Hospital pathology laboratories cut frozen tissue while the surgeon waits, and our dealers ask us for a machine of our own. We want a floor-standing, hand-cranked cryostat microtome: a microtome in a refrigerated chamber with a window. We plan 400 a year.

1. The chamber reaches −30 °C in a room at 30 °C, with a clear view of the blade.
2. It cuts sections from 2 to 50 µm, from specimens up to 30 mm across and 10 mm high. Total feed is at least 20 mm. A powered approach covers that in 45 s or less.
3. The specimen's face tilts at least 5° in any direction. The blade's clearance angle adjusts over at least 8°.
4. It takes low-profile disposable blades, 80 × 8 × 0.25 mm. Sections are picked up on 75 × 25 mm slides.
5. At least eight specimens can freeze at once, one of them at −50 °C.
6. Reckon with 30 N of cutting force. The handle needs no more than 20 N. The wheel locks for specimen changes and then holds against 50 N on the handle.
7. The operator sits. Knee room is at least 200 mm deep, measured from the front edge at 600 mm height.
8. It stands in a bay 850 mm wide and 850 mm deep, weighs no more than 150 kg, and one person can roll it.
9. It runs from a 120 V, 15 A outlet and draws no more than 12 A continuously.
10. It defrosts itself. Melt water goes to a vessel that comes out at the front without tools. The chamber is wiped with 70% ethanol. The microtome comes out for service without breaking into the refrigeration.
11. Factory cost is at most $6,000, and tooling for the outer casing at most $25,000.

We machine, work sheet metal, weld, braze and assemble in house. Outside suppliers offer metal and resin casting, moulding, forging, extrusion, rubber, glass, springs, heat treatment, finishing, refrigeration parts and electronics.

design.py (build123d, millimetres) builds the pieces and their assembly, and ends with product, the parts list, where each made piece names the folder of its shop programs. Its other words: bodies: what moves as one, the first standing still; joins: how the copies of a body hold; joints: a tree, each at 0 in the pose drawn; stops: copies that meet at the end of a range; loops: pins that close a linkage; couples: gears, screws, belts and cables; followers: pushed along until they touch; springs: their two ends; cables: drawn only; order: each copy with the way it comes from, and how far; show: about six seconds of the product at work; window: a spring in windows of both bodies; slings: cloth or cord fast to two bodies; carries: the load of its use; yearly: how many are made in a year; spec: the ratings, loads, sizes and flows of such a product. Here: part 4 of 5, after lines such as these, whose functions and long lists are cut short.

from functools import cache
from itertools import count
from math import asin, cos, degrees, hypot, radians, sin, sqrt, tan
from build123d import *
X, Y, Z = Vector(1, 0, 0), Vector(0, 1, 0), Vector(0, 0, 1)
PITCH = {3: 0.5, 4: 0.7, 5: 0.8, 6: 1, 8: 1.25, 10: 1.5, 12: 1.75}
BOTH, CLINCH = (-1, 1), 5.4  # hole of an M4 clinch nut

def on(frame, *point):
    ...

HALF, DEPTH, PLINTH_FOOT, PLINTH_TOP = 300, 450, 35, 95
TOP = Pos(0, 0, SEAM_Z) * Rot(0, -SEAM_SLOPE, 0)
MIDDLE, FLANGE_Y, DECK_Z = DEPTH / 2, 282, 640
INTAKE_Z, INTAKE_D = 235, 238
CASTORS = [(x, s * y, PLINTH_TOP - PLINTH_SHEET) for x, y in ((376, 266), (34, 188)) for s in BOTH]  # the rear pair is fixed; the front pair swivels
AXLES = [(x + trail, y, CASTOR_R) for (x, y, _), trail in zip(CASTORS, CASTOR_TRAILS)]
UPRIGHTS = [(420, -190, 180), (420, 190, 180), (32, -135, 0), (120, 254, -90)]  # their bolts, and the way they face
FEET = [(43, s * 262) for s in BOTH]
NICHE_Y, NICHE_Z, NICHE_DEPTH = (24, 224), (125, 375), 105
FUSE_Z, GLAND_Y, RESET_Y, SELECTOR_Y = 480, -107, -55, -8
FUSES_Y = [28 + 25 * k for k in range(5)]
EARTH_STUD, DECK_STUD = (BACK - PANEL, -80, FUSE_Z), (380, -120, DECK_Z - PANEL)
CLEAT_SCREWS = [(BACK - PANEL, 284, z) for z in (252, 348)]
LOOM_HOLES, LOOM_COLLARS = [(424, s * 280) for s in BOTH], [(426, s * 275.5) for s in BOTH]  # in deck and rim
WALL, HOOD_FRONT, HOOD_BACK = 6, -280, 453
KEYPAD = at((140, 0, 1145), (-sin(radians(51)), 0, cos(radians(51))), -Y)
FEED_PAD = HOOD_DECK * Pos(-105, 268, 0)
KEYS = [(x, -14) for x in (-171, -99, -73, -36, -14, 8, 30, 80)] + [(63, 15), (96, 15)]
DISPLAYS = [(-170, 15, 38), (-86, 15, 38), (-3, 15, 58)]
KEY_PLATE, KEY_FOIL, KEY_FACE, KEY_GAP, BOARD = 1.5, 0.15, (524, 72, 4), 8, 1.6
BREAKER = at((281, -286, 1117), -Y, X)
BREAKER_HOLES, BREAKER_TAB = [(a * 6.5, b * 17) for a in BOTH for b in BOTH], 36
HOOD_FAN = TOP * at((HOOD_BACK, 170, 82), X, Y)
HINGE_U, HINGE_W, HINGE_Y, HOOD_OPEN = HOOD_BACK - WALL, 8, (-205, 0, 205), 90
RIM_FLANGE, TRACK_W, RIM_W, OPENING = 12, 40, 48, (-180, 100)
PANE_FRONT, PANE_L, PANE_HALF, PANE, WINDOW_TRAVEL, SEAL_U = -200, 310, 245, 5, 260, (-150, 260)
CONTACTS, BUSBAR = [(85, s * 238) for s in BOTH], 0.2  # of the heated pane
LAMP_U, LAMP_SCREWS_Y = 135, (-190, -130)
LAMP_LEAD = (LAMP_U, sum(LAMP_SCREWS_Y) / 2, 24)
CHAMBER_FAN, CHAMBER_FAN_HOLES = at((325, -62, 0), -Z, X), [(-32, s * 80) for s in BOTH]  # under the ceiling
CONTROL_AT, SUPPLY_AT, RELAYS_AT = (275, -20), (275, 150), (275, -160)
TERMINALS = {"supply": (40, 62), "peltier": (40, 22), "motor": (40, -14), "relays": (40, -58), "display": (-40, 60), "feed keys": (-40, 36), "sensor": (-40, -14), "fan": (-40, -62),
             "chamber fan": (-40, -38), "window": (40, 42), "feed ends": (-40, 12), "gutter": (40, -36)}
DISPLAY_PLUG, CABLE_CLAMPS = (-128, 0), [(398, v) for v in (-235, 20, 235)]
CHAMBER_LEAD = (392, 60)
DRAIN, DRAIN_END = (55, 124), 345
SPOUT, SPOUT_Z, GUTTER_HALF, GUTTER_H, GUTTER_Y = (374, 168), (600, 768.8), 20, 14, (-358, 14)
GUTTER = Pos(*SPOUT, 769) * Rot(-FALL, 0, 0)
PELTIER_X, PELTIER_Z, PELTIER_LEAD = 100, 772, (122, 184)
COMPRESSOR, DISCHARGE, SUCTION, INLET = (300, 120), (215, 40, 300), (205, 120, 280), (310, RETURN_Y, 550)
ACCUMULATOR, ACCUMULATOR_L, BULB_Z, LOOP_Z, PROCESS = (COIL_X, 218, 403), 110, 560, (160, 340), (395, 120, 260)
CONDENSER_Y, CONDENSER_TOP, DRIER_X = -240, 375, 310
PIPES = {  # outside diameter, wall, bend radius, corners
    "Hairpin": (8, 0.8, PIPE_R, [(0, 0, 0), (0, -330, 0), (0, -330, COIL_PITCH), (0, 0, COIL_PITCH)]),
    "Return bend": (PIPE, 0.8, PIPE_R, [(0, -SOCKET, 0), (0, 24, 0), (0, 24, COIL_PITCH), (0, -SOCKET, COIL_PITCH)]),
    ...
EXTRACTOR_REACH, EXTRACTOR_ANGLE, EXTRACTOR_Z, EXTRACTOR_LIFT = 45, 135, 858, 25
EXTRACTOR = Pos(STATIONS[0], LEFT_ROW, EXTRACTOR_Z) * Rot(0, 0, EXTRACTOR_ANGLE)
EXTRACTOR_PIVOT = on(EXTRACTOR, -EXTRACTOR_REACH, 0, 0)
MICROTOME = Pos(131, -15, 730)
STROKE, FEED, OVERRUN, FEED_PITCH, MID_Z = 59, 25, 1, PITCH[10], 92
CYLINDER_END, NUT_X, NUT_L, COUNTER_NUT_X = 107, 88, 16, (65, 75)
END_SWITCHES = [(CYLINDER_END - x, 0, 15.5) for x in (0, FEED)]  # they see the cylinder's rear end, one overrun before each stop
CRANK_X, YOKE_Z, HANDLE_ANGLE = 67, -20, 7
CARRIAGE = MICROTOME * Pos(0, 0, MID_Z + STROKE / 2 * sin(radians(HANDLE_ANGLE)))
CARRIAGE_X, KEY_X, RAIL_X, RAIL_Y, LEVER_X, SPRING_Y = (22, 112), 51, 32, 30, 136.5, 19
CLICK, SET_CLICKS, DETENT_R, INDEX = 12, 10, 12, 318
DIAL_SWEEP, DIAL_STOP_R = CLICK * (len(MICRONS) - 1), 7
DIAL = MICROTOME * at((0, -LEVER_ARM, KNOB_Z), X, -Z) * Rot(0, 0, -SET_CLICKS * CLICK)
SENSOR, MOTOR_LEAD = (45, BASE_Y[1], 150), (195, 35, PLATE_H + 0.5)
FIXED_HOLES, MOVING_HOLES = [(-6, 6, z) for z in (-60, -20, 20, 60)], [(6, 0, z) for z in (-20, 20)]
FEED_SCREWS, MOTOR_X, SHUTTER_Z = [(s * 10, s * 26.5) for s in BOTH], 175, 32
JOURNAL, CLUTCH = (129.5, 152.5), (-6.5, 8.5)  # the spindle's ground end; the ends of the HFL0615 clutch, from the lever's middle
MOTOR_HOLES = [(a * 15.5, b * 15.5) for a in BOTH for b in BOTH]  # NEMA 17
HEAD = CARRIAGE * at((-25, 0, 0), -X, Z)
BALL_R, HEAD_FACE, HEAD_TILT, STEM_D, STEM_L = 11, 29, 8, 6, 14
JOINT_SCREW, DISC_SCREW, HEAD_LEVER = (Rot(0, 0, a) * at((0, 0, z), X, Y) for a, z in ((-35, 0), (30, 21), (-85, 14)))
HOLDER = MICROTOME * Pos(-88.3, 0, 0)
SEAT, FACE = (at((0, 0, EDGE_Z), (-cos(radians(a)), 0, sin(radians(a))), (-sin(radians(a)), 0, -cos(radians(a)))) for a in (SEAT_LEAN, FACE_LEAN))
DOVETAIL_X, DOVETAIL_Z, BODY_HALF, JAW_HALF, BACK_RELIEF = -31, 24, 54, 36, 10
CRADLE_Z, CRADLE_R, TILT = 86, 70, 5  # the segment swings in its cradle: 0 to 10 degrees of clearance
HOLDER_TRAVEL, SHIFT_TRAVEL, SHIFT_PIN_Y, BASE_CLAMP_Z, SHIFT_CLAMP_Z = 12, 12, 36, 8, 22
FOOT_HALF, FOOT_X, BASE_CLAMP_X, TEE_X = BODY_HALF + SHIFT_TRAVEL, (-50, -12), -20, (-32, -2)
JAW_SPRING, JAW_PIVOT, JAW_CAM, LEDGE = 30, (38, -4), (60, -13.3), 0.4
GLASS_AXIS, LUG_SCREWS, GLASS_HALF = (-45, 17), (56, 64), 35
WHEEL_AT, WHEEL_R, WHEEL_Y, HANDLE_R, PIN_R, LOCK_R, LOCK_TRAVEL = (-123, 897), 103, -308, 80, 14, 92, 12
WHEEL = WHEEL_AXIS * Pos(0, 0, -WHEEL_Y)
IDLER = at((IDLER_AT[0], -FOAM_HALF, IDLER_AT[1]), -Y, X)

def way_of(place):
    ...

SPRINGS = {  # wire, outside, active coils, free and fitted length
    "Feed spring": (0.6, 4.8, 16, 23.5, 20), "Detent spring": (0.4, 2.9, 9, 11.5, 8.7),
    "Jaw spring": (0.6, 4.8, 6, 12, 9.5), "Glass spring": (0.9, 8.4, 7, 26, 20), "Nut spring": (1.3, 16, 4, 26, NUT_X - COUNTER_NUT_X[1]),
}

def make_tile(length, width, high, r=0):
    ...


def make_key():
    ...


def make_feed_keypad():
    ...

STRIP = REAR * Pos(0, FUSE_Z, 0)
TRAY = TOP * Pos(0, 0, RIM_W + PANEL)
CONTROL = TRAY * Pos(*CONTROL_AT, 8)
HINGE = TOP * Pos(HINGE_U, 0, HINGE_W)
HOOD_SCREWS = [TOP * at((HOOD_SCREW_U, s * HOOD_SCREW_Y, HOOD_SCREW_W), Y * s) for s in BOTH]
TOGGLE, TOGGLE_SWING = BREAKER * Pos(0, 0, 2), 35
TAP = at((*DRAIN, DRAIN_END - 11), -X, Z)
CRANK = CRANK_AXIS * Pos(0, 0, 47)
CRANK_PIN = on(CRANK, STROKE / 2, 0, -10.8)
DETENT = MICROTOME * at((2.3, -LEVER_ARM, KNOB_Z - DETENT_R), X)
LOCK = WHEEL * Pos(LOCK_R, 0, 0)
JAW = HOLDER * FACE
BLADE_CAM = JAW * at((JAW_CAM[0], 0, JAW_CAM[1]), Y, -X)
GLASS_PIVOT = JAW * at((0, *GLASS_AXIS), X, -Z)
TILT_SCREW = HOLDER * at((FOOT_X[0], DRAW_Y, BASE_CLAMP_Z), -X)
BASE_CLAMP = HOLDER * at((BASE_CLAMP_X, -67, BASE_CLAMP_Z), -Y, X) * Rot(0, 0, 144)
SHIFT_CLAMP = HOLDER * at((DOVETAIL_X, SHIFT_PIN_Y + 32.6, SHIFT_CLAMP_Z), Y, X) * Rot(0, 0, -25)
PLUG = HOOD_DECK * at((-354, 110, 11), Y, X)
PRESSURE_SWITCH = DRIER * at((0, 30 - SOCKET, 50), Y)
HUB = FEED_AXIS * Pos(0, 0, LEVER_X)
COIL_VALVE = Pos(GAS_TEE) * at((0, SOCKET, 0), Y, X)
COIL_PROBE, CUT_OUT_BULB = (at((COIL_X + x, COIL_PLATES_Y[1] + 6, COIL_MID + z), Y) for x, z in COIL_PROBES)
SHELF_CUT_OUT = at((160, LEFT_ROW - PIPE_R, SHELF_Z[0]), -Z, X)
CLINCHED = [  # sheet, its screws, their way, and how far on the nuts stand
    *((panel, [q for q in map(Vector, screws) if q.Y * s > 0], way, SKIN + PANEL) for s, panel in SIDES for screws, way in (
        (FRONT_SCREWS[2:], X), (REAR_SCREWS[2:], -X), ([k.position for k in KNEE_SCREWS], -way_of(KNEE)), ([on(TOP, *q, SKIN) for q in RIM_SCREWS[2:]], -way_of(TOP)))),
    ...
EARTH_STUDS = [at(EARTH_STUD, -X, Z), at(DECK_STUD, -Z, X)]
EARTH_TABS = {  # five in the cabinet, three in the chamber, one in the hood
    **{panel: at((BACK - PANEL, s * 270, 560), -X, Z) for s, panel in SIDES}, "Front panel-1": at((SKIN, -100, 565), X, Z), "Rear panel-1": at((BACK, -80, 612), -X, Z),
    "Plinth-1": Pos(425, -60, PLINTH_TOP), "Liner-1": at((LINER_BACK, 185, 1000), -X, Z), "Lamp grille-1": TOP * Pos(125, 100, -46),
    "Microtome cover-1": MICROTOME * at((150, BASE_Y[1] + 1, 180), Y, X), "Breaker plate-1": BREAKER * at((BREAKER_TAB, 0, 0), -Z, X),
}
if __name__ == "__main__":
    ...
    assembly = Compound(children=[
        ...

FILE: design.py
        *[KEYPAD * Pos(*q, -KEY_GAP) * make_key() for q in KEYS],  # Key
        *[KEYPAD * Pos(x, y, -KEY_GAP) * make_tile(length, 17, 9.4, 1) for x, y, length in DISPLAYS[:2]],  # Temperature display
        *[KEYPAD * Pos(x, y, -KEY_GAP) * make_tile(length, 17, 9.4, 1) for x, y, length in DISPLAYS[2:]],  # Clock display
        FEED_PAD * make_feed_keypad(),  # Feed keypad-1
    ])


def each(name, last, first=1):
    return [f"{name}-{k}" for k in range(first, last + 1)]


def ones(*names):
    return [f"{name}-1" for name in names]


def thread(male, d, start, end, pitch=None):
    start, end = (q if isinstance(q, tuple) else (0, 0, q) for q in (start, end))
    return {"male": male, "d": d, "pitch": pitch or PITCH[d], "from": start, "to": end}


def made(material, finish, *names):
    return {name: {"folder": name.lower().replace(" ", "_").replace("-", "_"), "material": material, "finish": finish} for name in names}


def standard(kind, *names, finish="stainless steel"):
    return {name: {"bought": kind, "finish": finish} for name in names}


def bought(kind, material, finish, grams, *names, **more):
    return {name: {"bought": kind, "material": material, "finish": finish, "grams": grams, **more} for name in names}


def put(copies, way=None, travel=40, **more):
    return {"put": [copies] if isinstance(copies, str) else copies, **({"from": way, "travel": travel} if way is not None else {}), **more}


def group(name, steps, way=None, travel=40, **more):
    return [{"group": name, "steps": steps}, put("@" + name, way, travel, **more)]


def dressed(sheet):
    """A sheet, then its clinch nuts and earth tab."""
    return [put(sheet), *(put(copies, way, 12) for host, copies, way in NUTS + TABS if host == sheet)]


def earthed(k):
    way = way_of(EARTH_STUDS[k - 1])
    return [put(f"Earth stud-{k}", -way), *(put(f"Earth {name}-{k}", way) for name in ("lock washer", "lug", "nut"))]


def bearing(k):
    """A shaft is pressed into its first bearing over a tube; the second is then pressed on by both rings."""
    return put([f"Bearing outer-{k}", f"Bearing inner-{k}"], Y if k % 2 else -Y)


def into_uprights(name, way):
    return [put(f"{name}-{k + 1}", path=[way * 70, *(v.rotate(Axis.Z, a) for v in (Y * -40, X * -90))]) for k, (_, _, a) in enumerate(UPRIGHTS)]


def joint(name, kind, base, place, axis, span=None, **more):
    return {"name": name, "type": kind, "on": base, "moves": name, "at": place, "axis": axis, **({"range": span} if span else {}), **more}


def spring(name, place, first, second):
    return {"copy": f"{name}-1", "from": [first, place.position], "to": [second, on(place, 0, 0, SPRINGS[name][-1])]}


def cable(d, colour, *points, **moving):
    """Through the points of the frame, then through those of a body that moves."""
    stations = [(body, Vector(q)) for body, run in {"frame": points, **moving}.items() for q in run]
    ways = [(stations[min(k + 1, len(stations) - 1)][1] - stations[max(k - 1, 0)][1]).normalized() for k in range(len(stations))]
    return {"d": d, "finish": f"{colour} rubber", "through": [[body, q, way] for (body, q), way in zip(stations, ways)]}


def leads(d, colours, *points, **moving):
    """Cores side by side."""
    shifts = [Vector(0.7, 0.7, 0.4) * d * (k - (len(colours) - 1) / 2) for k in range(len(colours))]
    return [cable(d, colour, *(s + q for q in points), **{body: [s + q for q in run] for body, run in moving.items()}) for colour, s in zip(colours, shifts)]


CREAM, NAVY, STEEL, ALLOY, BLACK = "#e2e1d2 paint", "#1b2233 paint", "stainless steel", "aluminium", "black plastic"

UP, REARWARD, KEY_OUT, JAW_OUT, JAW_DOWN = way_of(TOP), Plane(TOP).x_dir, way_of(KEYPAD), way_of(JAW), Plane(JAW).x_dir
TO_HANDLE = Plane(WHEEL).x_dir
NUMBERS = count(1)
NUTS = [(sheet, [f"Clinch nut-{next(NUMBERS)}" for _ in screws], way) for sheet, screws, way, _ in CLINCHED]
TABS = [(sheet, [f"Earth tab-{k + 1}"], way_of(place)) for k, (sheet, place) in enumerate(EARTH_TABS.items())]
SWING_STOP = 90 + degrees(asin(8.97 / EXTRACTOR_REACH)) - EXTRACTOR_ANGLE
FEED_ENDS, DIAL_ENDS = [-OVERRUN, FEED + OVERRUN], [-SET_CLICKS * CLICK, DIAL_SWEEP - SET_CLICKS * CLICK]

PIECES = {
    **made("steel DC01", CREAM, "Right panel", "Left panel", "Front panel", "Rear panel", "Blank cover", "Vent cover", "Niche"),
    **made("steel DC01", NAVY, "Plinth"),
    **made("steel DC01", "zinc steel", "Drive plate", "Fuse strip"), **made("steel DC01", "#d3dad8 paint", "Breaker plate"),
    **made("mild steel S235", "zinc steel", "Counterweight"),
    **made("galvanised steel DX51D", "zinc steel", "Deck", "Board tray", "Upright"),
    **made("stainless steel 304", STEEL, "Liner", "Left wall", "Right wall", "Lamp grille", "Shelf cover", "Microtome cover", "Cover side", "Slot cover", "Waste tray", "Coil plate", "Fan grille", "Drain tube",
           "Gutter", "Gutter end", "Spout", "Tray end", "Blade guard"),
    **made("aluminium 5052-H32", "#d3dad8 paint", "Key plate"), **made("PET", "clear", "Key foil"),
    **made("cast polyurethane", CREAM, "Hood", "Fascia"),
    **made("cast polyurethane", NAVY, "Footrest"),
    **made("cast polyurethane", "#2a2b2e plastic", "Rim"),
    **made("foam", "#d9c98a plastic", "Insulation", "Ceiling foam"),
    **made("felt", "#c9c6b8 plastic", "Window seal", "Shaft seal"),
    **made("soda-lime glass", "clear", "Window", "Anti-roll glass"),
    **made("PVC", BLACK, "Window grip"),
    **made("copper", "copper", *PIPES, "Defrost riser"),
    **made("aluminium 1050-H14", ALLOY, "Evaporator fins"),
    **made("aluminium 6061-T6", "#dfe0da paint", "Handwheel"),
    **made("aluminium 6061-T6", ALLOY, "Base", "Column", "Crank block", "Front plate", "Carriage", "Feed housing", "Bearing housing", "Peltier block", "Specimen disc",
           "Large disc", "Extractor bracket", "Extractor arm", "Head", "Head ring", "Holder base", "Holder segment", "Holder body", "Glass lug", "Glass arm"),
    **made("aluminium 6061-T6", "black anodised aluminium", "Thickness knob", "Freezing shelf"),
    **made("stainless steel 303", STEEL, "Wheel shaft", "Drive shaft", "Crankshaft", "Crank arm", "Lock bolt", "Lock knob", "Cam shaft", "Ball stud", "T piece", "Glass screw",
           "Extractor rod", "Extractor weight", "Draw pin"),
    **made("stainless steel 420", STEEL, "Specimen cylinder", "Feed lever", "Thickness cam", "Pressure plate", "Blade cam"),
    **made("stainless steel 440C", STEEL, "Spindle"),
    **made("phosphor bronze", "bronze", "Feed nut", "Counter nut", "Slip hub", "Link block"),
    **made("brass C360", "nickel", "Extractor bush"), **made("brass C360", "brass", "Clamp pin"),
    **made("acetal (POM)", BLACK, "Post", "Coupling", "Extractor knob"),
    **made("stainless steel 304", STEEL, *SPRINGS),
    **made("FR4", "green plastic", "Control board", "Display board"),
    **standard("TAPPING 4.2x16", "Footrest screw", "Strip screw", "Fascia screw", "Grille screw", "Lamp screw", "Tray screw", "Chamber fan screw"),
    **standard("TAPPING 4.2x13", "Leaf screw", "Stay screw"),
    **standard("ISO7380 M4x8", "Front screw", "Knee screw", "Rear screw", "Fuse strip screw", "Cleat screw", "Niche screw", finish="blackened steel"),
    **standard("ISO7380 M4x10", "Hinge screw", finish="blackened steel"), **standard("ISO7380 M4x12", "Hood screw", finish="blackened steel"),
    **standard("ISO7380 M3x6", "Slot cover screw"), **standard("ISO7380 M4x6", "Coil screw"), **standard("ISO7380 M4x8", "Case screw"),
    **standard("ISO7380 M4x35", "Fan screw"), **standard("ISO7380 M5x10", "Shelf screw", "Housing screw"), **standard("ISO7380 M5x35", "Weight screw"),
    **standard("ISO7045 M3x6", "Board screw", "Display screw"), **standard("ISO7045 M3x12", "Breaker screw"), **standard("ISO7045 M4x6", "Cover screw", "Module screw"),
    **standard("ISO4762 M3x10", "Motor screw", "Lug screw"), **standard("ISO4762 M3x25", "Peltier screw"),
    **standard("ISO4762 M4x12", "Bracket screw"), **standard("ISO4762 M4x14", "Rail screw", "T piece screw"), **standard("ISO4762 M4x20", "Rim screw"),
    **standard("ISO4762 M5x25", "Column screw"), **standard("ISO4762 M4x40", "Feed housing screw"), **standard("ISO4762 M5x14", "Drive plate screw"),
    **standard("ISO4762 M6x14", "Sill screw", "Condenser screw", "Frame screw"), **standard("ISO4762 M6x16", "Post screw"),
    **standard("ISO4762 M6x25", "Base screw", "Upright screw", "Compressor screw"), **standard("ISO4762 M8x16", "Castor screw"), **standard("ISO4762 M8x20", "Wheel screw"),
    **standard("ISO4026 M3x4", "Coupling screw"), **standard("ISO4026 M4x6", "Dial screw"), **standard("ISO4026 M5x8", "Pulley screw", "Crank screw"), **standard("ISO4026 M6x10", "Spring screw"),
    **standard("ISO4026 M5x35", "Lever stop"), **standard("ISO4026 M6x8", "Jaw screw"), **standard("STUD M4x10", "Earth stud"), **standard("STUD M6x30", "Idler stud"),
    **standard("ISO10511 M4", "Earth nut", "Fan nut"), **standard("ISO7040 M5", "Drive plate nut"), **standard("ISO7040 M6", "Plinth nut", "Idler nut", "Deck nut"),
    **standard("STUD M6x16", "Deck stud"), **standard("ISO4026 M4x8", "Preload screw"), **standard("ISO4026 M4x16", "Shift stop"), **standard("ISO2338 3x8", "Nut pin"), **standard("ISO2338 3x12", "Dial stop"),
    **standard("ISO2338 4x12", "Holder stop"), **standard("ISO2338 5x28", "Drive pin", "Key pin"), **standard("ISO2338 6x40", "Hand lever"), **standard("ISO2338 8x20", "Crank pin"),
    **standard("ISO4032 M4", "Sensor nut"), **standard("ISO4035 M8x1", "Spindle nut"), **standard("ISO4035 M5", "Stop nut"), **standard("DIN137 M6", "Pivot washer"),
    **standard("DIN6799 3.2", "Arm clip"), **standard("DIN6799 6", "Cam clip"), **standard("DIN6799 8", "Blade cam clip"), **standard("DIN6799 12", "Shaft clip", "Hub clip"),
    **standard("BALL 3", "Detent ball"), **standard("CLINCH M4", "Clinch nut"), **standard("STANDOFF M3x10", "Standoff"),
    **standard("INSERT M4x8", "Rim insert", finish="brass"), **standard("GLAND M16", "Cord gland", finish="light grey plastic"),
    **bought("gland lock nut M16 x 1.5", "PA6", "light grey plastic", 2, "Gland nut", threads=[thread(False, 16, 0, 5, 1.5)]),
    **bought("grommet 16 x 20 x 2", "rubber EPDM", "black rubber", 2, "Grommet"), **bought("grommet 6 x 10 x 1", "silicone", "black rubber", 0.6, "Small grommet"),
    **bought("serrated lock washer M4", "steel", "zinc steel", 0.2, "Earth lock washer"), **bought("crimp ring terminal M4", "copper", "nickel", 2, "Earth lug"),
    **bought("weld tab 6.3 x 0.8", "stainless steel", STEEL, 0.7, "Earth tab"), **bought("slit cable bush 9 x 15 x 16, packed with sealing putty", "silicone", "black rubber", 2.5, "Lead seal"),
    **bought("tinned copper tape 6 x 0.2 with conductive adhesive", "copper", "nickel", 3.2, "Busbar"), **bought("spring-loaded contact 5 x 16, 6 A", "brass", "nickel", 2, "Window contact"),
    **bought("sealing ring 17.5 x 26 x 12.5, silicone", "silicone", "black rubber", 4, "Post seal"), **bought("sealing ring 17.5 x 26 x 18.5, silicone", "silicone", "black rubber", 6, "Front post seal"),
    **bought("hardened heavy washer 8.4 x 19 x 4", "steel", STEEL, 7, "Wheel washer"), **bought("self-adhesive cable clamp 20 x 20", "PA6", "white plastic", 3, "Cable clamp"),
    **bought("O-ring 22.4 x 1.5, silicone", "silicone", "black rubber", 0.2, "Disc ring"),
    **bought("O-ring 5.4 x 1.5, NBR", "rubber NBR", "black rubber", 0.1, "Friction ring"),
    **bought("fixed bolt-hole castor 70, M8, 70 kg", "steel", "zinc steel", 150, "Castor fork", threads=[thread(False, 8, 0, -18)]),
    **bought("swivel bolt-hole castor 70, M8, 70 kg", "steel", "zinc steel", 70, "Swivel head", threads=[thread(False, 8, 0, -20)]),
    **bought("swivel bolt-hole castor 70, M8, 70 kg", "steel", "zinc steel", 110, "Swivel fork"),
    **bought("fixed bolt-hole castor 70, M8, 70 kg", "PA6", "#cfcdbd plastic", 100, "Castor wheel"),
    **bought("swivel bolt-hole castor 70, M8, 70 kg", "PA6", "#cfcdbd plastic", 100, "Swivel wheel"),
    **bought("levelling foot 30, M12 x 100, with hexagon 17", "steel", "zinc steel", 150, "Levelling foot", threads=[thread(True, 12, 22, 122)]),
    **bought("weld nut DIN 929 M12", "steel", "zinc steel", 14, "Foot nut", threads=[thread(False, 12, 0, 10)]),
    **bought("hermetic compressor R404A, 690 W at -25 C, 120 V, on rubber mounts, with process tube, starter and overload cut-out", "steel", "black paint", 21000, "Compressor"),
    **bought("finned condenser 275 x 280 with guarded fan 120 V 30 W", "steel", "#151515 paint", 4500, "Condenser"),
    **bought("copper Y fitting 1/4 in", "copper", "copper", 25, "Y piece"),
    **bought("filter-drier 1/4 in with service port", "copper", "copper", 110, "Drier"),
    **bought("pressure switch 1/4 in, opens at 25 bar", "copper", "brass", 40, "Pressure switch"),
    **bought("solenoid valve 1/4 in, normally closed, 120 V 8 W", "copper", "brass", 220, "Defrost valve"),
    **bought("thermostatic expansion valve 1/4 in, R404A, 5 K superheat", "copper", "brass", 180, "Expansion valve"),
    **bought("expansion valve's sensing phial on its capillary, with pipe clip", "copper", "copper", 25, "Valve phial"),
    **bought("suction accumulator 40 x 110, 3/8 in", "copper", "copper", 190, "Accumulator"),
    **bought("Schrader access valve 1/4 in with cap", "copper", "brass", 25, "Access valve"),  # the circuit is evacuated here, and takes 300 g of R404A
    **bought("copper reducing tee 5/16 x 1/4 x 1/4 in", "copper", "copper", 15, "Pipe tee"),
    **bought("self-adhesive closed-cell foam tape 50 x 3, 7 m", "foam", "black rubber", 50, "Suction lagging"),
    **bought("self-adhesive closed-cell foam tape 50 x 3, 2 m", "foam", "black rubber", 18, "Inlet lagging"),
    **bought("silicone hose 10 x 13", "silicone", "white plastic", 35, "Defrost hose"), **bought("ear clip 13", "stainless steel", STEEL, 1.5, "Hose clip"),
    **bought("self-regulating drain heating cable 3 x 470, 12 V 15 W", "silicone", "white plastic", 6, "Gutter heater"),
    **bought("push-fit drain tap 12, with grab ring and O-ring", "PP", "grey plastic", 10, "Drain tap", "Tap plug"),
    **bought("canister 2.5 l", "HDPE", "white plastic", 150, "Bottle"),
    **bought("ball bearing 6002-2RS NR C4 with snap ring, stainless, cold grease", "stainless steel", STEEL, 15, "Bearing outer", "Bearing inner"),
    **bought("flanged ball bearing F688-2Z C4, stainless, cold grease", "stainless steel", STEEL, 2, "Spindle bearing outer", "Spindle bearing inner"),
    **bought("toothed pulley HTD 5M, 30 teeth, bore 15, without flanges", "aluminium", ALLOY, 95, "Pulley", threads=[thread(False, 5, (-16, 0, 4.4), (-7.5, 0, 4.4))]),
    **bought("flanged toothed idler HTD 5M, 30 teeth, on an eccentric hub", "aluminium", ALLOY, 40, "Idler hub", "Idler"),
    **bought("toothed belt HTD 825-5M-15", "rubber CR", "black rubber", 50, "Belt"),
    **bought("revolving handle 80, M8", "steel", STEEL, 50, "Handle stud", threads=[thread(True, 8, 0, -14)]),
    **bought("revolving handle 80, M8", "PA6", BLACK, 65, "Handle"),
    **bought("drill bush DIN 179, 10 x 15 x 12", "steel", STEEL, 9, "Catch bush"),
    **bought("cross-roller guide, size 4, stainless", "stainless steel", STEEL, 145, "Fixed rail", threads=[thread(False, 5, q, (q[0], -5, q[2])) for q in FIXED_HOLES]),
    **bought("cross-roller guide, size 4, stainless", "stainless steel", STEEL, 68, "Moving rail"),
    **bought("plain bush 30 x 34 x 20", "bronze", "bronze", 34, "Cylinder bush"),
    **bought("drawn-cup roller clutch HFL0615, 6 x 10 x 15, cold grease", "steel", STEEL, 4, "One-way clutch"),
    **bought("wave spring washer 15 x 20, 60 N", "stainless steel", STEEL, 0.3, "Wave washer"),
    **bought("set-screw shaft coupling 6 to 5", "aluminium", ALLOY, 7, "Motor coupling", threads=[thread(False, 3, (0, r, z), (0, 7, z)) for r, z in ((3, 4), (2.5, 14))]),
    **bought("inductive proximity sensor 4 x 25, NPN, 12 V, for -40 C", "stainless steel", STEEL, 2, "End sensor"),
    **bought("dog-point set screw ISO 4028 M6 x 20 with locking patch", "stainless steel", STEEL, 3.5, "Jaw pin", threads=[thread(True, 6, 0, -17)]),
    **bought("cone-point set screw ISO 4027 M5 x 16", "stainless steel", STEEL, 2, "Tilt screw", threads=[thread(True, 5, 0, -14)]),
    **bought("knurled thumb screw M4 x 10, nylon", "PA6", "white plastic", 0.8, "Glass clamp screw", threads=[thread(True, 4, 0, -10)]),
    **bought("stepper motor NEMA 17 x 39, 12 V 0.4 A, 0.4 N m", "steel", "zinc steel", 275, "Feed motor", threads=[thread(False, 3, (*q, 0), (*q, 5)) for q in MOTOR_HOLES]),
    **bought("stepper motor NEMA 17 x 39, 12 V 0.4 A, 0.4 N m", "steel", STEEL, 4.6, "Motor shaft"),
    **bought("wing screw M5 x 16", "stainless steel", BLACK, 6, "Joint screw", threads=[thread(True, 5, 0, -16)]),
    **bought("wing screw M4 x 25", "stainless steel", BLACK, 6, "Disc screw", threads=[thread(True, 4, 0, -25)]),
    **bought("adjustable clamping lever with screw M6 x 55", "stainless steel", BLACK, 35, "Base clamp", threads=[thread(True, 6, 0, -55)]),
    **bought("adjustable clamping lever with cone-point screw M6 x 32", "stainless steel", BLACK, 30, "Shift clamp", threads=[thread(True, 6, 0, -29)]),
    **bought("shoulder screw 6 x 10.5, M5", "stainless steel", STEEL, 6, "Pivot screw", threads=[thread(True, 5, 0, -8)]),
    **bought("grip cap 6 x 20", "silicone", "black rubber", 1, "Lever cap"),
    **bought("low-profile microtome blade 80 x 8 x 0.25, hardened", "stainless steel", STEEL, 1.2, "Blade"),
    **bought("Peltier module 30 x 30, 12 V 36 W", "ceramic", "white plastic", 14, "Peltier module"),
    **bought("NTC probe 10k in a clip with stud M4", "PA6", "white plastic", 8, "Sensor", threads=[thread(True, 4, 0, -5.5)]),
    **bought("NTC probe 10k, 4 x 12", "stainless steel", STEEL, 1, "Block sensor"), **bought("NTC probe 10k, 6 x 30", "stainless steel", STEEL, 4, "Coil sensor"),
    **bought("bimetal thermal cut-out 20 x 8 x 4, 5 A, opens at 40 C", "PBT", "white plastic", 2, "Shelf cut-out"),
    **bought("thermal cut-out's phial 6 x 60 on its capillary", "copper", "copper", 8, "Cut-out phial"),
    **bought("lamp holder GX23 with ballast, 120 V", "PBT", "white plastic", 90, "Lamp holder"),
    **bought("compact fluorescent lamp GX23, 13 W", "glass", "white plastic", 35, "Lamp"),
    **bought("continuous hinge 460 with M4 nuts in one leaf", "stainless steel", STEEL, 260, "Fixed leaf"),
    **bought("continuous hinge 460 with M4 nuts in one leaf", "stainless steel", STEEL, 260, "Moving leaf", threads=[thread(False, 4, (0, y, 30 - HINGE_W), (-4, y, 30 - HINGE_W)) for y in HINGE_Y]),
    **bought("two-pole breaker switch 12 A, 250 V", "PBT", BLACK, 90, "Breaker", threads=[thread(False, 3, (*q, -WALL), (*q, -WALL - 8)) for q in BREAKER_HOLES]),
    **bought("two-pole breaker switch 12 A, 250 V", "PBT", BLACK, 2, "Breaker toggle"),
    **bought("panel fuse holder M12 with slow fuse 6.3 x 32", "PA6", BLACK, 12, "Fuse holder", threads=[thread(True, 12, 0, -12, 1)]),  # supply 3 A, compressor with its fan 15 A, each valve and the lamp 0.5 A
    **bought("resettable capillary thermal cut-out 16 A, M12, opens at 60 C", "PA6", "dark red plastic", 10, "Temperature cut-out", threads=[thread(True, 12, 0, -12, 1)]),
    **bought("panel voltage selector M16", "PA6", BLACK, 15, "Voltage selector", threads=[thread(True, 16, 0, -12, 1.5)]),  # set to 120 V, where it only joins the neutrals; no transformer for other mains
    **bought("panel nut M12 x 1", "brass", "nickel", 1.5, "Panel nut", threads=[thread(False, 12, 0, 3, 1)]),
    **bought("polyester webbing 10 with two eyelets", "fabric", "grey plastic", 3, "Hood stay"),
    **bought("bow handle 96, M4", "aluminium", ALLOY, 40, "Cord cleat", threads=[thread(False, 4, (0, 0, z - 300), (10, 0, z - 300)) for _, _, z in CLEAT_SCREWS]),
    **bought("mains plug NEMA 5-15 on its three-core cord", "PVC", "grey plastic", 45, "Mains plug"),
    **bought("enclosed power supply 120 V to 12 V 150 W", "aluminium", ALLOY, 600, "Power supply"),
    **bought("enclosed relay module, 4 x 30 A, 12 V coils", "PC", "#4a2226 plastic", 260, "Relay module"),
    **bought("fan 60 x 20, 12 V 1 W", "PBT", BLACK, 45, "Hood fan"), **bought("cross-flow fan 30 x 180, 12 V 4 W, for -40 C", "aluminium", ALLOY, 280, "Chamber fan"),
    **bought("blind clinch standoff M3 x 9.5", "steel", "#d3dad8 paint", 1, "Key standoff", threads=[thread(False, 3, 0, 6)]),
    **bought("tactile key switch 12 x 12 with cap, 2.5 N", "PBT", "#eef0ee plastic", 1, "Key switch", "Key"),
    **bought("three-digit LED display, red", "PC", "#5a1018 plastic", 7, "Temperature display"),
    **bought("four-digit LED display, red", "PC", "#5a1018 plastic", 10, "Clock display"),
    **bought("self-adhesive membrane keypad, 1 x 4, with two end indicators", "PET", "#d3dad8 plastic", 8, "Feed keypad"),
}
THREADS = {
    "Spindle": [thread(True, 10, 38, 105), thread(True, 8, 126, JOURNAL[0], 1)], "Feed nut": [thread(False, 10, 0, NUT_L)], "Counter nut": [thread(False, 10, *COUNTER_NUT_X)],
    "Ball stud": [thread(True, 8, -33, -23.5)], "Specimen cylinder": [thread(False, 8, -4, 10)],
    "Head ring": [thread(True, 32, -12, -8, 1)], "Head": [thread(False, 32, -14, -6.4, 1)],
    "Feed housing": [thread(False, 5, *((LEVER_X, SPRING_Y, z) for z in (-33, -20)))],
    "Glass screw": [thread(True, 6, 36.05, 54)], "Glass lug": [thread(False, 6, (37, *GLASS_AXIS), (50, *GLASS_AXIS))],
    "Extractor rod": [thread(True, 6, -EXTRACTOR_LIFT - 9, -EXTRACTOR_LIFT), thread(True, 6, 24, 36)],
    "Extractor weight": [thread(False, 6, 0, -11)], "Extractor knob": [thread(False, 6, 0, 14)],
}

BODIES = {
    "frame": ones("Plinth"),
    "wheel": ones("Handwheel", "Wheel shaft", "Shaft clip", "Pulley", "Pulley screw", "Drive pin", "Wheel washer", "Wheel screw", "Counterweight", "Handle stud") + each("Weight screw", 2) + each("Bearing inner", 2),
    "handle": ones("Handle"),
    "lock": ones("Lock bolt", "Friction ring", "Lock knob"),
    "crank": ones("Drive shaft", "Coupling", "Crankshaft", "Crank arm", "Crank screw", "Crank pin") + ["Pulley-2", "Pulley screw-2"] + each("Bearing inner", 6, 3),  # the coupling also floats on its two tongues
    "link": ones("Link block"), "idler": ones("Idler"),
    "stroke": ones("Carriage", "Key pin", "Slot cover", "Feed housing", "Lever stop", "Stop nut", "Feed spring", "Spring screw", "Feed motor") + each("Rail screw", 4) + each("Motor screw", 4)
    + [copy for name in ("Moving rail", "Cylinder bush", "Slot cover screw", "Feed housing screw", "Spindle bearing outer", "End sensor") for copy in each(name, 2)],
    "spindle": ones("Spindle", "Spindle nut", "Motor coupling", "Motor shaft") + each("Spindle bearing inner", 2) + each("Coupling screw", 2),
    "feed lever": ones("Feed lever"), "slip": ones("Slip hub", "One-way clutch", "Wave washer", "Hub clip"),
    "feed": ones("Specimen cylinder", "Feed nut", "Counter nut", "Nut spring", "Ball stud") + each("Nut pin", 2),
    "head": ones("Head", "Head ring", "Hand lever", "Lever cap"),
    "joint screw": ones("Joint screw"), "disc screw": ones("Disc screw"), "disc": ones("Specimen disc", "Disc ring"), "detent": ones("Detent ball"),
    "thickness": ones("Cam shaft", "Thickness cam", "Thickness knob") + each("Cam clip", 2) + each("Dial screw", 2),
    "holder": ones("Holder base", "Holder stop", "Draw pin"), "tilt": ones("Holder segment", "Shift stop", "Clamp pin"), "tilt screw": ones("Tilt screw"),
    "base clamp": ones("Base clamp"), "shift clamp": ones("Shift clamp"),
    "shift": ones("Holder body", "Jaw spring", "Glass lug", "Glass spring") + each("Jaw pin", 2) + each("Lug screw", 2),
    "jaw": ones("Pressure plate", "Jaw screw"), "blade": ones("Blade"), "blade clamp": ones("Blade cam", "Blade cam clip") + ["Hand lever-2", "Lever cap-2"],
    "glass height": ones("Glass screw", "Arm clip"), "glass": ones("Glass arm", "Anti-roll glass", "Glass clamp screw"),
    "swing": ones("Extractor arm", "Extractor bush"), "extractor": ones("Extractor rod", "Extractor weight", "Extractor knob"),
    "window": ones("Window", "Window grip") + each("Busbar", 2),
    "hood": ones("Hood", "Moving leaf", "Catch bush", "Fan grille", "Hood fan", "Breaker plate", "Breaker", "Key plate", "Key foil", "Display board", "Clock display", "Feed keypad", "Mains plug") + ["Stay screw-2", "Earth tab-9"]
    + each("Hinge screw", 3) + each("Fan screw", 4) + each("Fan nut", 4) + each("Breaker screw", 4) + each("Key standoff", 10) + each("Display screw", 10) + each("Key switch", 10) + each("Key", 9) + each("Temperature display", 2),
    "right screw": ["Hood screw-1"], "left screw": ["Hood screw-2"], "breaker": ones("Breaker toggle"), "lamp key": ["Key-10"],
    "tap": ones("Tap plug"), "bottle": ones("Bottle"),
    **{f"{body} {k}": [f"{piece}-{k}"] for body, piece in (("castor", "Castor wheel"), ("swivel", "Swivel fork"), ("front castor", "Swivel wheel"), ("foot", "Levelling foot")) for k in (1, 2)},
}

JOINS = [
    *([a, b, "weld"] for b, welded in (("Liner-1", ones("Left wall", "Right wall", "Drain tube", "Gutter", "Spout")), ("Gutter-1", each("Gutter end", 2) + ["Spout-1"]),
                                       ("Waste tray-1", each("Tray end", 2)), ("Microtome cover-1", ["Cover side-1"]), ("Plinth-1", each("Foot nut", 2))) for a in welded),
    *([a, b, "solder"] for run in (  # silver-brazed by torch
        ["Compressor-1", "Y piece-1", "Discharge pipe-1", "Pipe tee-1", "Condenser-1", "Drier-1", "Liquid pipe-1", "Expansion valve-1", "Y piece-2", "Shelf coil-1",
         "Pipe tee-2", "Coil inlet-1", "Hairpin-1", "Return bend-1", "Hairpin-2", "Return bend-2", "Hairpin-3", "Suction pipe-1", "Accumulator-1", "Suction loop-1", "Compressor-1", "Access valve-1"],
        ["Pipe tee-1", "Defrost valve-2", "Defrost pipe-1", "Defrost riser-1", "Pipe tee-2"], ["Defrost riser-1", "Liner-1"],  # the evaporator's defrost passes the shelf by; the shelf has its own
        ["Y piece-1", "Defrost valve-1", "Hot gas pipe-1", "Y piece-2"], ["Pressure switch-1", "Drier-1"], ["Shelf coil-1", "Liner-1", "Suction pipe-1"]) for a, b in zip(run, run[1:])),
    *([a, "Evaporator fins-1", "press"] for a in each("Hairpin", 3)),  # the tubes slide in and are then expanded into the fins
    *([a, sheet, kind] for kind, runs in (("press", NUTS), ("weld", TABS)) for sheet, copies, _ in runs for a in copies),  # nuts, like studs and standoffs, clinch the sheet into a groove; tabs are spot-welded
    *([a, "Board tray-1", "press"] for a in each("Standoff", 6)),
    *([a, "Key plate-1", "press"] for a in each("Key standoff", 10)),
    *([a, "Rim-1", "press"] for a in each("Rim insert", 2) + ["Lead seal-1"]),
    *([a, "Carriage-1", "press"] for a in each("Cylinder bush", 2) + ["Key pin-1"]),
    *([a, "Feed housing-1", "press"] for a in each("Spindle bearing outer", 2)),
    *([a, "Spindle-1", "press"] for a in each("Spindle bearing inner", 2)),
    *([a, "Deck-1", "press"] for a in each("Deck stud", 4)),
    *([f"Bearing {ring}-{2 * k + n}", seat, "press"] for ring, seats in (("outer", each("Bearing housing", 2) + ["Crank block-1"]), ("inner", ones("Wheel shaft", "Drive shaft", "Crankshaft")))
      for k, seat in enumerate(seats) for n in (1, 2)),
    *([*ones(a, b), "press"] for a, b in (("Drive pin", "Wheel shaft"), ("Crank pin", "Crank arm"), ("Holder stop", "Holder base"), ("Dial stop", "Front plate"), ("Lock knob", "Lock bolt"), ("Idler stud", "Drive plate"),
                                          ("One-way clutch", "Slip hub"), ("Extractor bush", "Extractor arm"), ("Lamp", "Lamp holder"), ("Drain tap", "Drain tube"))),  # lamp and tap are held by their own spring clips
    *([a, b, "press"] for a, b in zip(each("Lever cap", 2) + ones("Head", "Blade cam", "Fuse strip", "Deck"), each("Hand lever", 2) * 2 + each("Earth stud", 2))),
    *([a, "Display board-1", "solder"] for a in each("Key switch", 10) + each("Temperature display", 2) + ["Clock display-1"]),
    *([a, "Rim-1", "glue"] for a in each("Window seal", 2) + each("Window contact", 2) + ones("Ceiling foam", "Insulation")), ["Ceiling foam-2", "Ceiling foam-1", "glue"],  # on the insulation it is a bead of silicone
    *([a, "Board tray-1", "glue"] for a in each("Cable clamp", 3)), *([a, "Window-1", "glue"] for a in each("Busbar", 2)),
    *([a, "Hood-1", "glue"] for a in ones("Key plate", "Feed keypad", "Catch bush")),
    *([*ones(a, b), "glue"] for a, b in (("Insulation", "Deck"), ("Shaft seal", "Right wall"), ("Shelf coil", "Freezing shelf"), ("Feed nut", "Specimen cylinder"),
                                         ("Window grip", "Window"), ("Peltier module", "Freezing shelf"), ("Key foil", "Key plate"),
                                         ("Block sensor", "Peltier block"), ("Shelf cut-out", "Freezing shelf"), ("Coil sensor", "Evaporator fins"), ("Cut-out phial", "Evaporator fins"),
                                         ("Suction lagging", "Accumulator"), ("Inlet lagging", "Shelf coil"))),
    *([a, "Carriage-1", "glue"] for a in each("End sensor", 2)), *([a, "Specimen cylinder-1", "glue"] for a in each("Nut pin", 2)), ["Nut pin-2", "Feed nut-1", "glue"],
    *([a, "Insulation-1", "glue"] for a in each("Bearing housing", 2)),  # bedded in sealant, which keeps the room's moisture off the cold wall
    *([*ones(a, b), "clamp"] for a, b in (("Valve phial", "Suction pipe"), ("Hose clip", "Defrost hose"))), ["Defrost hose-1", "Spout-1", "press"],
    *([*ones(a, b), "glue"] for a, b in (  # thread locker
        ("Wheel screw", "Wheel shaft"), ("Handle stud", "Handwheel"), ("Spindle nut", "Spindle"), ("Ball stud", "Specimen cylinder"), ("Head ring", "Head"), ("Jaw screw", "Pressure plate"),
        ("Pivot screw", "Extractor bracket"), ("Extractor rod", "Extractor weight"), ("Shift stop", "Holder segment"), ("Spring screw", "Feed housing"), ("Crank screw", "Crank arm"))),
    *([f"{screw}-{k + 1}", host, "glue"] for screw, hosts in (  # likewise
        ("Pulley screw", each("Pulley", 2)), ("Dial screw", ones("Thickness cam", "Thickness knob")), ("Coupling screw", ["Motor coupling-1"] * 2),
        ("Weight screw", ["Handwheel-1"] * 2), ("Castor screw", each("Castor fork", 2) + each("Swivel head", 2)),
        ("Preload screw", ["Column-1"] * 4), ("Shelf screw", ["Freezing shelf-1"] * 2), ("Coil screw", [nut for sheet, nuts, _ in NUTS if "Coil" in sheet for nut in nuts])) for k, host in enumerate(hosts)),
    ["Insulation-1", "Liner-1", "overmould"],  # foamed in place
    *([a, "Freezing shelf-1", "rests"] for a in each("Specimen disc", 9, 2) + ["Shelf cover-1"]),
    *([*ones(a, b), "rests"] for a, b in (("Shelf cover", "Liner"), ("Large disc", "Peltier block"), ("Blade guard", "Shelf cover"), ("Waste tray", "Base"), ("Gutter heater", "Gutter"), ("Mains plug", "Hood"))),
]

JOINTS = [
    joint("wheel", "hinge", "frame", WHEEL.position, Y, holds_by="hand"),  # balanced, so that it stays where it is let go
    joint("handle", "hinge", "wheel", on(WHEEL, HANDLE_R, 0, 80), Y),
    joint("lock", "slide", "wheel", LOCK.position, Y, [0, LOCK_TRAVEL], after={"wheel": 90 - HANDLE_ANGLE}, holds_by=ones("Friction ring", "Handwheel")),
    joint("crank", "hinge", "frame", CRANK.position, Y), joint("idler", "hinge", "frame", on(IDLER, 0, 0, 18), Y),
    joint("stroke", "slide", "frame", on(CARRIAGE, CRANK_X, RAIL_Y, 0), Z, [STROKE / 2 * (s - sin(radians(HANDLE_ANGLE))) for s in BOTH]),
    joint("link", "slide", "stroke", CRANK_PIN, X, [STROKE / 2 * (s + cos(radians(HANDLE_ANGLE))) for s in BOTH]),
    joint("spindle", "hinge", "stroke", on(CARRIAGE, 118, 0, 0), X, [360 * v / FEED_PITCH for v in FEED_ENDS], holds_by=ones("Counter nut", "Spindle")),
    joint("feed", "slide", "stroke", on(CARRIAGE, KEY_X, 0, 0), -X, FEED_ENDS),
    joint("feed lever", "hinge", "stroke", on(CARRIAGE, LEVER_X, 0, 0), X, [0, 15]),  # its clutch turns the spindle on by 0.24 degrees a micron at each stroke, and slips on the way back; not coupled here
    joint("slip", "hinge", "feed lever", HUB.position, X, holds_by=ones("Wave washer", "Feed lever")),
    joint("thickness", "hinge", "frame", DIAL.position, -X, DIAL_ENDS, holds_by=ones("Detent ball", "Thickness knob")),
    joint("detent", "slide", "frame", DETENT.position, X, [0, 0.6]),
    joint("head", "ball", "feed", HEAD.position, -X, [-HEAD_TILT, HEAD_TILT], after={"joint screw": 90}, holds_by=ones("Joint screw", "Ball stud")),
    joint("joint screw", "screw", "head", (HEAD * JOINT_SCREW).position, way_of(HEAD * JOINT_SCREW), [0, 5040], pitch=PITCH[5], comes_out=True),
    joint("disc screw", "screw", "head", (HEAD * DISC_SCREW).position, way_of(HEAD * DISC_SCREW), [0, 10080], pitch=PITCH[4], comes_out=True),
    joint("disc", "slide", "head", on(HEAD, 0, 0, HEAD_FACE), -X, [0, STEM_L + 2], after={"disc screw": 180}, comes_out=True, holds_by=ones("Disc screw", "Specimen disc")),
    joint("holder", "slide", "frame", on(HOLDER, DOVETAIL_X, 0, 9), -X, [-HOLDER_TRAVEL, FOOT_X[1] - TEE_X[0] + 2], after={"base clamp": 35}, comes_out=True, holds_by=ones("Base clamp", "T piece")),
    joint("base clamp", "screw", "holder", BASE_CLAMP.position, -Y, [0, 42], pitch=PITCH[6]),  # the working range
    joint("tilt screw", "screw", "holder", TILT_SCREW.position, -X, [0, 360], pitch=PITCH[5]),  # likewise; the draw pin is listed with the holder
    joint("tilt", "hinge", "holder", on(HOLDER, DOVETAIL_X, 0, CRADLE_Z), Y, [-TILT, TILT], after={"tilt screw": 180}, holds_by=ones("Draw pin", "Holder segment")),
    joint("shift", "slide", "tilt", on(HOLDER, DOVETAIL_X, 0, DOVETAIL_Z + 3), Y, [-SHIFT_TRAVEL, SHIFT_TRAVEL], after={"shift clamp": 35}, holds_by=ones("Clamp pin", "Holder body")),
    joint("shift clamp", "screw", "tilt", SHIFT_CLAMP.position, Y, [0, 90], pitch=PITCH[6]),  # the working range; its cone lifts the clamp pin, which is listed with the segment
    joint("blade clamp", "hinge", "shift", BLADE_CAM.position, -Y, [-59, 165], after={"glass.turn": 120}, holds_by=ones("Blade cam", "Jaw screw")),
    joint("jaw", "hinge", "shift", on(JAW, JAW_PIVOT[0], 0, JAW_PIVOT[1]), -Y, [0, 2.5]),
    joint("blade", "slide", "shift", on(HOLDER * SEAT, 4, 0, 0), -Y, [0, 95], after={"glass.turn": 120, "blade clamp": 90}, comes_out=True, holds_by=ones("Pressure plate", "Blade")),
    joint("glass height", "screw", "shift", GLASS_PIVOT.position, JAW_DOWN, [-180, 360], pitch=PITCH[6]),
    joint("glass", "turn-slide", "shift", on(GLASS_PIVOT, 0, 0, 31), JAW_DOWN, {"turn": [0, 120], "slide": [-0.5, 1]}, holds_by="hand"),
    joint("swing", "hinge", "frame", EXTRACTOR_PIVOT, Z, [SWING_STOP, 540 - 2 * EXTRACTOR_ANGLE - SWING_STOP], holds_by=ones("Pivot washer", "Extractor arm")),
    joint("extractor", "slide", "swing", EXTRACTOR.position, Z, [0, EXTRACTOR_LIFT], holds_by="hand"),
    joint("window", "slide", "frame", on(TOP, 0, 0, TRACK_W), REARWARD, [0, WINDOW_TRAVEL], lifts_off=True, holds_by=ones("Window seal", "Window")),  # it lifts off only under the opened hood
    *(joint(name, "screw", "frame", place.position, way_of(place), [0, 9000], pitch=PITCH[4], comes_out=True) for name, place in zip(("right screw", "left screw"), HOOD_SCREWS)),
    joint("hood", "hinge", "frame", HINGE.position, Y, [0, HOOD_OPEN], after={"right screw": 9000, "left screw": 9000}, holds_by="hand"),  # when open it hangs past centre on its strap
    joint("breaker", "hinge", "hood", TOGGLE.position, -X, [0, TOGGLE_SWING], holds_by=ones("Breaker", "Breaker toggle")),
    joint("lamp key", "slide", "hood", on(KEYPAD, *KEYS[-1], 0), -KEY_OUT, [0, 0.4], holds_by=["Key switch-10", "Key-10"]),  # the other nine keys move alike
    joint("tap", "hinge", "frame", TAP.position, -X, holds_by=ones("Drain tap", "Tap plug")),
    joint("bottle", "slide", "frame", (*DRAIN, NICHE_Z[0]), -X, [0, 110], loose=True),
    *(joint(f"castor {k}", "hinge", "frame", AXLES[k - 1], Y) for k in (1, 2)),
    *(joint(f"swivel {k}", "hinge", "frame", CASTORS[k + 1], Z) for k in (1, 2)),
    *(joint(f"front castor {k}", "hinge", f"swivel {k}", AXLES[k + 1], Y) for k in (1, 2)),
    *(joint(f"foot {k}", "screw", "frame", (*FEET[k - 1], PLINTH_TOP), Z, [-1800, 1800], pitch=PITCH[12]) for k in (1, 2)),  # wound down, they lift the front castors
]

STOPS = [
    *(("lock", v, "Lock knob", "Handwheel") for v in (0, LOCK_TRAVEL)), *(("feed", v, "Specimen cylinder", "Key pin") for v in FEED_ENDS),
    *(("thickness", v, "Thickness knob", "Dial stop") for v in DIAL_ENDS), *(("tilt", s * TILT, "Holder segment", "Draw pin") for s in BOTH), ("holder", -HOLDER_TRAVEL, "Holder stop", "T piece"),
    *(("window", v, "Window", "Rim") for v in (0, WINDOW_TRAVEL)), ("feed lever", 0, "Feed lever", "Lever stop"),
    *(("shift", s * SHIFT_TRAVEL, "Holder body", "Shift stop") for s in BOTH), ("extractor", 0, "Extractor knob", "Extractor bush"), ("extractor", EXTRACTOR_LIFT, "Extractor weight", "Extractor arm"),
    ("glass.turn", 0, "Anti-roll glass", "Pressure plate"), ("glass.turn", 120, "Glass arm", "Holder body"), ("hood", 0, "Hood", "Rim"),
]

MAINS, EARTHED, DIRECT = ("brown", "blue"), ("brown", "blue", "green"), ("red", "black")
CLAMPS = [on(TRAY, *q, 9) for q in CABLE_CLAMPS]
RIGHT_LOOM, LEFT_LOOM = ([(407, s * 165, 560), (407, s * 235, 570), *((*hole, z) for z in (600, DECK_Z)), *(on(TOP, *collar, w) for w in (-40, 3, 45)), clamp]
                         for s, hole, collar, clamp in zip(BOTH, LOOM_HOLES, LOOM_COLLARS, CLAMPS[::2]))
DOWN_LEAD = [on(TOP, *CHAMBER_LEAD, w) for w in (80, RIM_W, 0)] + [on(TOP, 375, CHAMBER_LEAD[1], -14), on(TOP, 335, CHAMBER_LEAD[1], -16)]
SHELF_LEAD = [*DOWN_LEAD, (325, 100, 950), (325, 120, 800), (290, 130, 742)]
INTO_SHELF = [(140, PELTIER_LEAD[1], 740), *((*PELTIER_LEAD, z) for z in (755, PELTIER_Z))]
FEED_LEAD = [*DOWN_LEAD, *(on(MICROTOME * Pos(MOTOR_LEAD), 0, y, z) for y, z in ((38, 22), (0, 16), (0, -18)))]
FEED_SLACK, BREAKER_SLACK, HOOD_SLACK = on(CARRIAGE, 140, 42, 35), on(TRAY, 385, -135, 55), on(TRAY, 390, 20, 80)  # bights that pay out as the carriage falls and the hood opens
*FIXED_TABS, HOOD_TAB = EARTH_TABS.values()
FUSES = [on(STRIP, y, 0, -44) for y in FUSES_Y]
GLAND, CUT_OUT, SELECTOR, EARTH = on(STRIP, GLAND_Y, 0, -8), on(STRIP, RESET_Y, 0, -30), on(STRIP, SELECTOR_Y, 0, -30), Vector(EARTH_STUD) + (-3.5, 0, 16)
COILS = [on(TRAY, *RELAYS_AT, z) for z in (50, 30)]
PLUGS = {name: [on(CONTROL, *q, z) for z in (BOARD, 30)] for name, q in TERMINALS.items()}


def module(place, v):
    return [on(TRAY, place[0] + u, place[1] + v, 18) for u in (78, 105)]


MAINS_LOADS = [  # compressor, condenser fan and the two valves
    [(400, -40, 240), (COMPRESSOR[0], -20, 180), (COMPRESSOR[0], COMPRESSOR[1] - 112, 175)], [(380, -90, 300), (MIDDLE, -100, INTAKE_Z), (MIDDLE, CONDENSER_Y + 110, INTAKE_Z)],
    [(200, -100, 570), (140, 48, 420), Vector(DISCHARGE) + (-52, 8, 70)], [(200, -160, 605), on(COIL_VALVE, -80, -40, 50), on(COIL_VALVE, -52, 0, 50)],
]
CABLES = [  # drawn without plugs and crimps
    cable(9, "#8f8d88", GLAND, on(STRIP, GLAND_Y, 0, 28), (500, -170, 475), (482, -250, 423), (435, -316, 340), (319, -320, 291), (150, -320, 360), (1, -320, 504), (-104, -335, 670),
          (-160, -358, 820), (-186, -360, 920), (-198, -352, 995), (-190, -315, 1034), (-180, -270, 1036), (-170, -290, 1042), (-182, -356, 1000), (-174, -368, 920), (-158, -368, 800),
          (-156, -340, 640), (-168, -320, 562), (-196, -280, 620), (-212, -220, 730), (-262, -150, 800), (-286, -100, 890), (-286, -50, 990), hood=[(-258, 20, 1022), on(PLUG, 0, 0, -30), PLUG.position]),
    cable(2.6, "green", GLAND, GLAND - X * 25, EARTH - X * 25, EARTH),
    cable(2.2, "green", *module(SUPPLY_AT, 17), *(on(TOP, 426, HINGE_Y[2], w) for w in (65, RIM_FLANGE + 4))),

    *(cable(2.2, "green", *([EARTH, EARTH + (-25, 0, 10)] if k < 5 else [*module(SUPPLY_AT, 17), *DOWN_LEAD]), on(tab, 0, 0, 35), on(tab, 0, 0, 10)) for k, tab in enumerate(FIXED_TABS)),
    cable(2.2, "green", EARTH, EARTH + (-25, 0, 10), *RIGHT_LOOM, hood=[BREAKER_SLACK, *(on(HOOD_TAB, 0, 0, z) for z in (35, 10))]),
    cable(2.2, "green", EARTH, EARTH + (-25, 0, 10), on(EARTH_STUDS[1], 35, 0, 25), on(EARTH_STUDS[1], 16, 0, 3.5)),
    *leads(2.6, MAINS, GLAND, GLAND - X * 30, *RIGHT_LOOM, hood=[BREAKER_SLACK, *(on(BREAKER, 0, -12, z) for z in (-75, -51))]),
    *(cable(2.6, colour, end, end - X * 25, *RIGHT_LOOM, hood=[BREAKER_SLACK, *(on(BREAKER, s * 8, 12, z) for z in (-75, -51))]) for colour, end, s in zip(MAINS, (CUT_OUT, SELECTOR), BOTH)),
    *(cable(2.6, "brown", CUT_OUT, CUT_OUT - X * 35, fuse - X * 20, fuse) for fuse in FUSES),
    *(cable(2.2, colour, end, end + (-20, 0, 30), *LEFT_LOOM, *module(SUPPLY_AT, 35 - 9 * k)[::-1]) for k, (colour, end) in enumerate(zip(EARTHED, (FUSES[0], SELECTOR, EARTH)))),
    *(cable(2.2, MAINS[k == 4], end, end + (-20, 0, 30), *LEFT_LOOM, on(TRAY, 415, -110, 35), *module(RELAYS_AT, 30 - 5 * k)[::-1]) for k, end in enumerate([*FUSES[1:], SELECTOR])),
    *(lead for k, way in enumerate(MAINS_LOADS) for lead in leads(2.2, MAINS, *module(RELAYS_AT, 5 * k - 30), *RIGHT_LOOM[::-1], *way)),
    *(cable(2.2, "green", EARTH, EARTH + (-25, 0, -10), *(Z * 4 + q for q in way)) for way in MAINS_LOADS),
    *leads(1.6, MAINS, *module(RELAYS_AT, -8), on(TRAY, 370, -225, 20), *(on(TOP, LAMP_U + u, y, w) for u, y, w in ((45, -245, 66), (15, -276, 56), (0, -278, 30), (0, -262, LAMP_LEAD[2]))),
           on(TOP, *LAMP_LEAD) - Y * 8, on(TOP, *LAMP_LEAD[:2], 18), on(TOP, *LAMP_LEAD[:2], 0)),
    cable(1.5, "brown", (ACCUMULATOR[0] + 10, ACCUMULATOR[1], BULB_Z + 60), (405, 200, 625), (400, 120, 600), *(Vector(INLET) + (0, y, -65) for y in (-75, -52))),  # the capillaries of expansion valve and cut-out
    cable(1.5, "brown", *(on(STRIP, RESET_Y, v, -16) for v in (5, 40)), *LEFT_LOOM, *DOWN_LEAD, (340, 160, 985), on(CUT_OUT_BULB, 0, 0, 25), CUT_OUT_BULB.position),
    *leads(2, DIRECT, *module(SUPPLY_AT, -35), *PLUGS["supply"][::-1]),
    *leads(1.4, ("red", *["black"] * 3), *PLUGS["relays"], *COILS),
    *(cable(3.5, "black", *start, on(TRAY, 370, -200, 50), *RIGHT_LOOM[::-1], (400, -150, 520), *(on(PRESSURE_SWITCH, s * 4, 0, z) for z in (75, 48)))
      for s, start in zip(BOTH, (PLUGS["relays"], COILS[::-1]))),  # the pressure switch lies in the coil lead of the compressor's relay; sheathed, as it runs beside the mains
    *(cable(2, colour, *PLUGS["window"], on(TRAY, 170, s * 40, 25), on(TRAY, 165, s * 235, 12), *(on(TOP, u + du, s * y, w) for du, y, w in ((50, 274, 58), (8, 278, 26), (0, 265, 20), (0, 243, 20))),
            on(TOP, u, v, TRACK_W - BUSBAR - 16)) for colour, s, (u, v) in zip(DIRECT, BOTH, CONTACTS)),
    *leads(1.4, DIRECT, *PLUGS["chamber fan"], *DOWN_LEAD, *(on(TOP * CHAMBER_FAN, x, y, 12) for x, y in ((-45, -118), (-50, 0), (-48, 90), (-25, 98)))),
    *leads(1.4, (*DIRECT, "white", "yellow"), *PLUGS["display"], CLAMPS[1], hood=[HOOD_SLACK, *(on(KEYPAD, *DISPLAY_PLUG, -z) for z in (45, KEY_GAP + BOARD))]),
    *leads(1.2, ["grey"] * 7, *PLUGS["feed keys"], on(TRAY, 260, 90, 55), on(TRAY, 370, 215, 45), CLAMPS[2], hood=[on(TRAY, 380, 240, 75), on(TRAY, 160, 268, 45), *(on(FEED_PAD, 0, 0, z) for z in (-20, 0))]),
    *leads(1.4, DIRECT, *PLUGS["fan"], CLAMPS[1], hood=[HOOD_SLACK, *(on(HOOD_FAN, u, 0, -17) for u in (-55, -30))]),
    *leads(1.2, DIRECT * 2, *PLUGS["motor"], *FEED_LEAD, stroke=[FEED_SLACK, *(on(CARRIAGE, MOTOR_X + 33, y, 0) for y in (42, 21))]),
    *leads(1.2, ["white"] * 2, *PLUGS["sensor"], *DOWN_LEAD, *(on(MICROTOME * Pos(SENSOR), x, 9, 0) for x in (60, 16))),
    *leads(1.2, ["white"] * 2, *PLUGS["sensor"], *SHELF_LEAD, *INTO_SHELF, (*PELTIER_LEAD, PELTIER_Z + 4)),
    *leads(1.2, ["white"] * 2, *PLUGS["sensor"], *DOWN_LEAD, (335, 150, 950), on(COIL_PROBE, 0, 0, 25), COIL_PROBE.position),
    *(lead for q in END_SWITCHES for lead in leads(1, ("brown", "blue", "black"), *PLUGS["feed ends"], *FEED_LEAD, stroke=[FEED_SLACK, on(CARRIAGE, 128, 8, 52), *(on(CARRIAGE * Pos(q), 0, 0, z) for z in (40, 25))])),
    *leads(1.4, DIRECT, *PLUGS["gutter"], *DOWN_LEAD[:4], (378, -195, 1000), (378, -205, 830), *(on(GUTTER, 0, GUTTER_Y[0] + y, z) for y, z in ((4, 22), (15, 1.5)))),
    cable(1.6, "red", *PLUGS["peltier"], *SHELF_LEAD, *(on(SHELF_CUT_OUT, x, 0, z) for x, z in ((35, 8), (10, 2)))),
    *(cable(1.6, colour, *start, *INTO_SHELF, (PELTIER_X + 15, PELTIER_LEAD[1] + s, PELTIER_Z + 2))
      for colour, s, start in zip(DIRECT, BOTH, ([on(SHELF_CUT_OUT, -10, 0, 2)], [*PLUGS["peltier"], *SHELF_LEAD]))),
]

EVAPORATOR = [
    put("Evaporator fins-1"), *group("right end", dressed("Coil plate-1"), -Y), put(each("Hairpin", 3), -Y, 340), *group("left end", dressed("Coil plate-2"), Y),
    put(each("Return bend", 2) + ones("Coil inlet", "Suction pipe", "Coil sensor", "Cut-out phial"), Y, 70), put("Pipe tee-2", -Z), put("Defrost riser-1", -Z), put("Shelf coil-1", -X),
    put("Freezing shelf-1", Z), put("Peltier module-1", Z), put("Peltier block-1", Z), put(each("Peltier screw", 2) + ones("Block sensor", "Shelf cut-out"), -Z),
]
DRIVE = [
    put("Drive plate-1"), put("Idler stud-1", Y), put(each("Bearing housing", 2), Y), put(each("Housing screw", 6), -Y),
    bearing(2), bearing(3), put("Drive shaft-1", Y, 80), bearing(4), put("Pulley-2", -Y), put("Pulley screw-2", -TO_HANDLE, 20),
    *group("wheel shaft", [put("Wheel shaft-1"), put("Drive pin-1", -Y), put("Pulley-1", Y, 80), put("Pulley screw-1", -TO_HANDLE, 20)], -Y, 60),
    bearing(1), put("Shaft clip-1", -TO_HANDLE), *group("belt", [put(ones("Idler hub", "Idler")), put("Belt-1", in_place="wound")], -Y, 80), put("Idler nut-1", -Y),
]
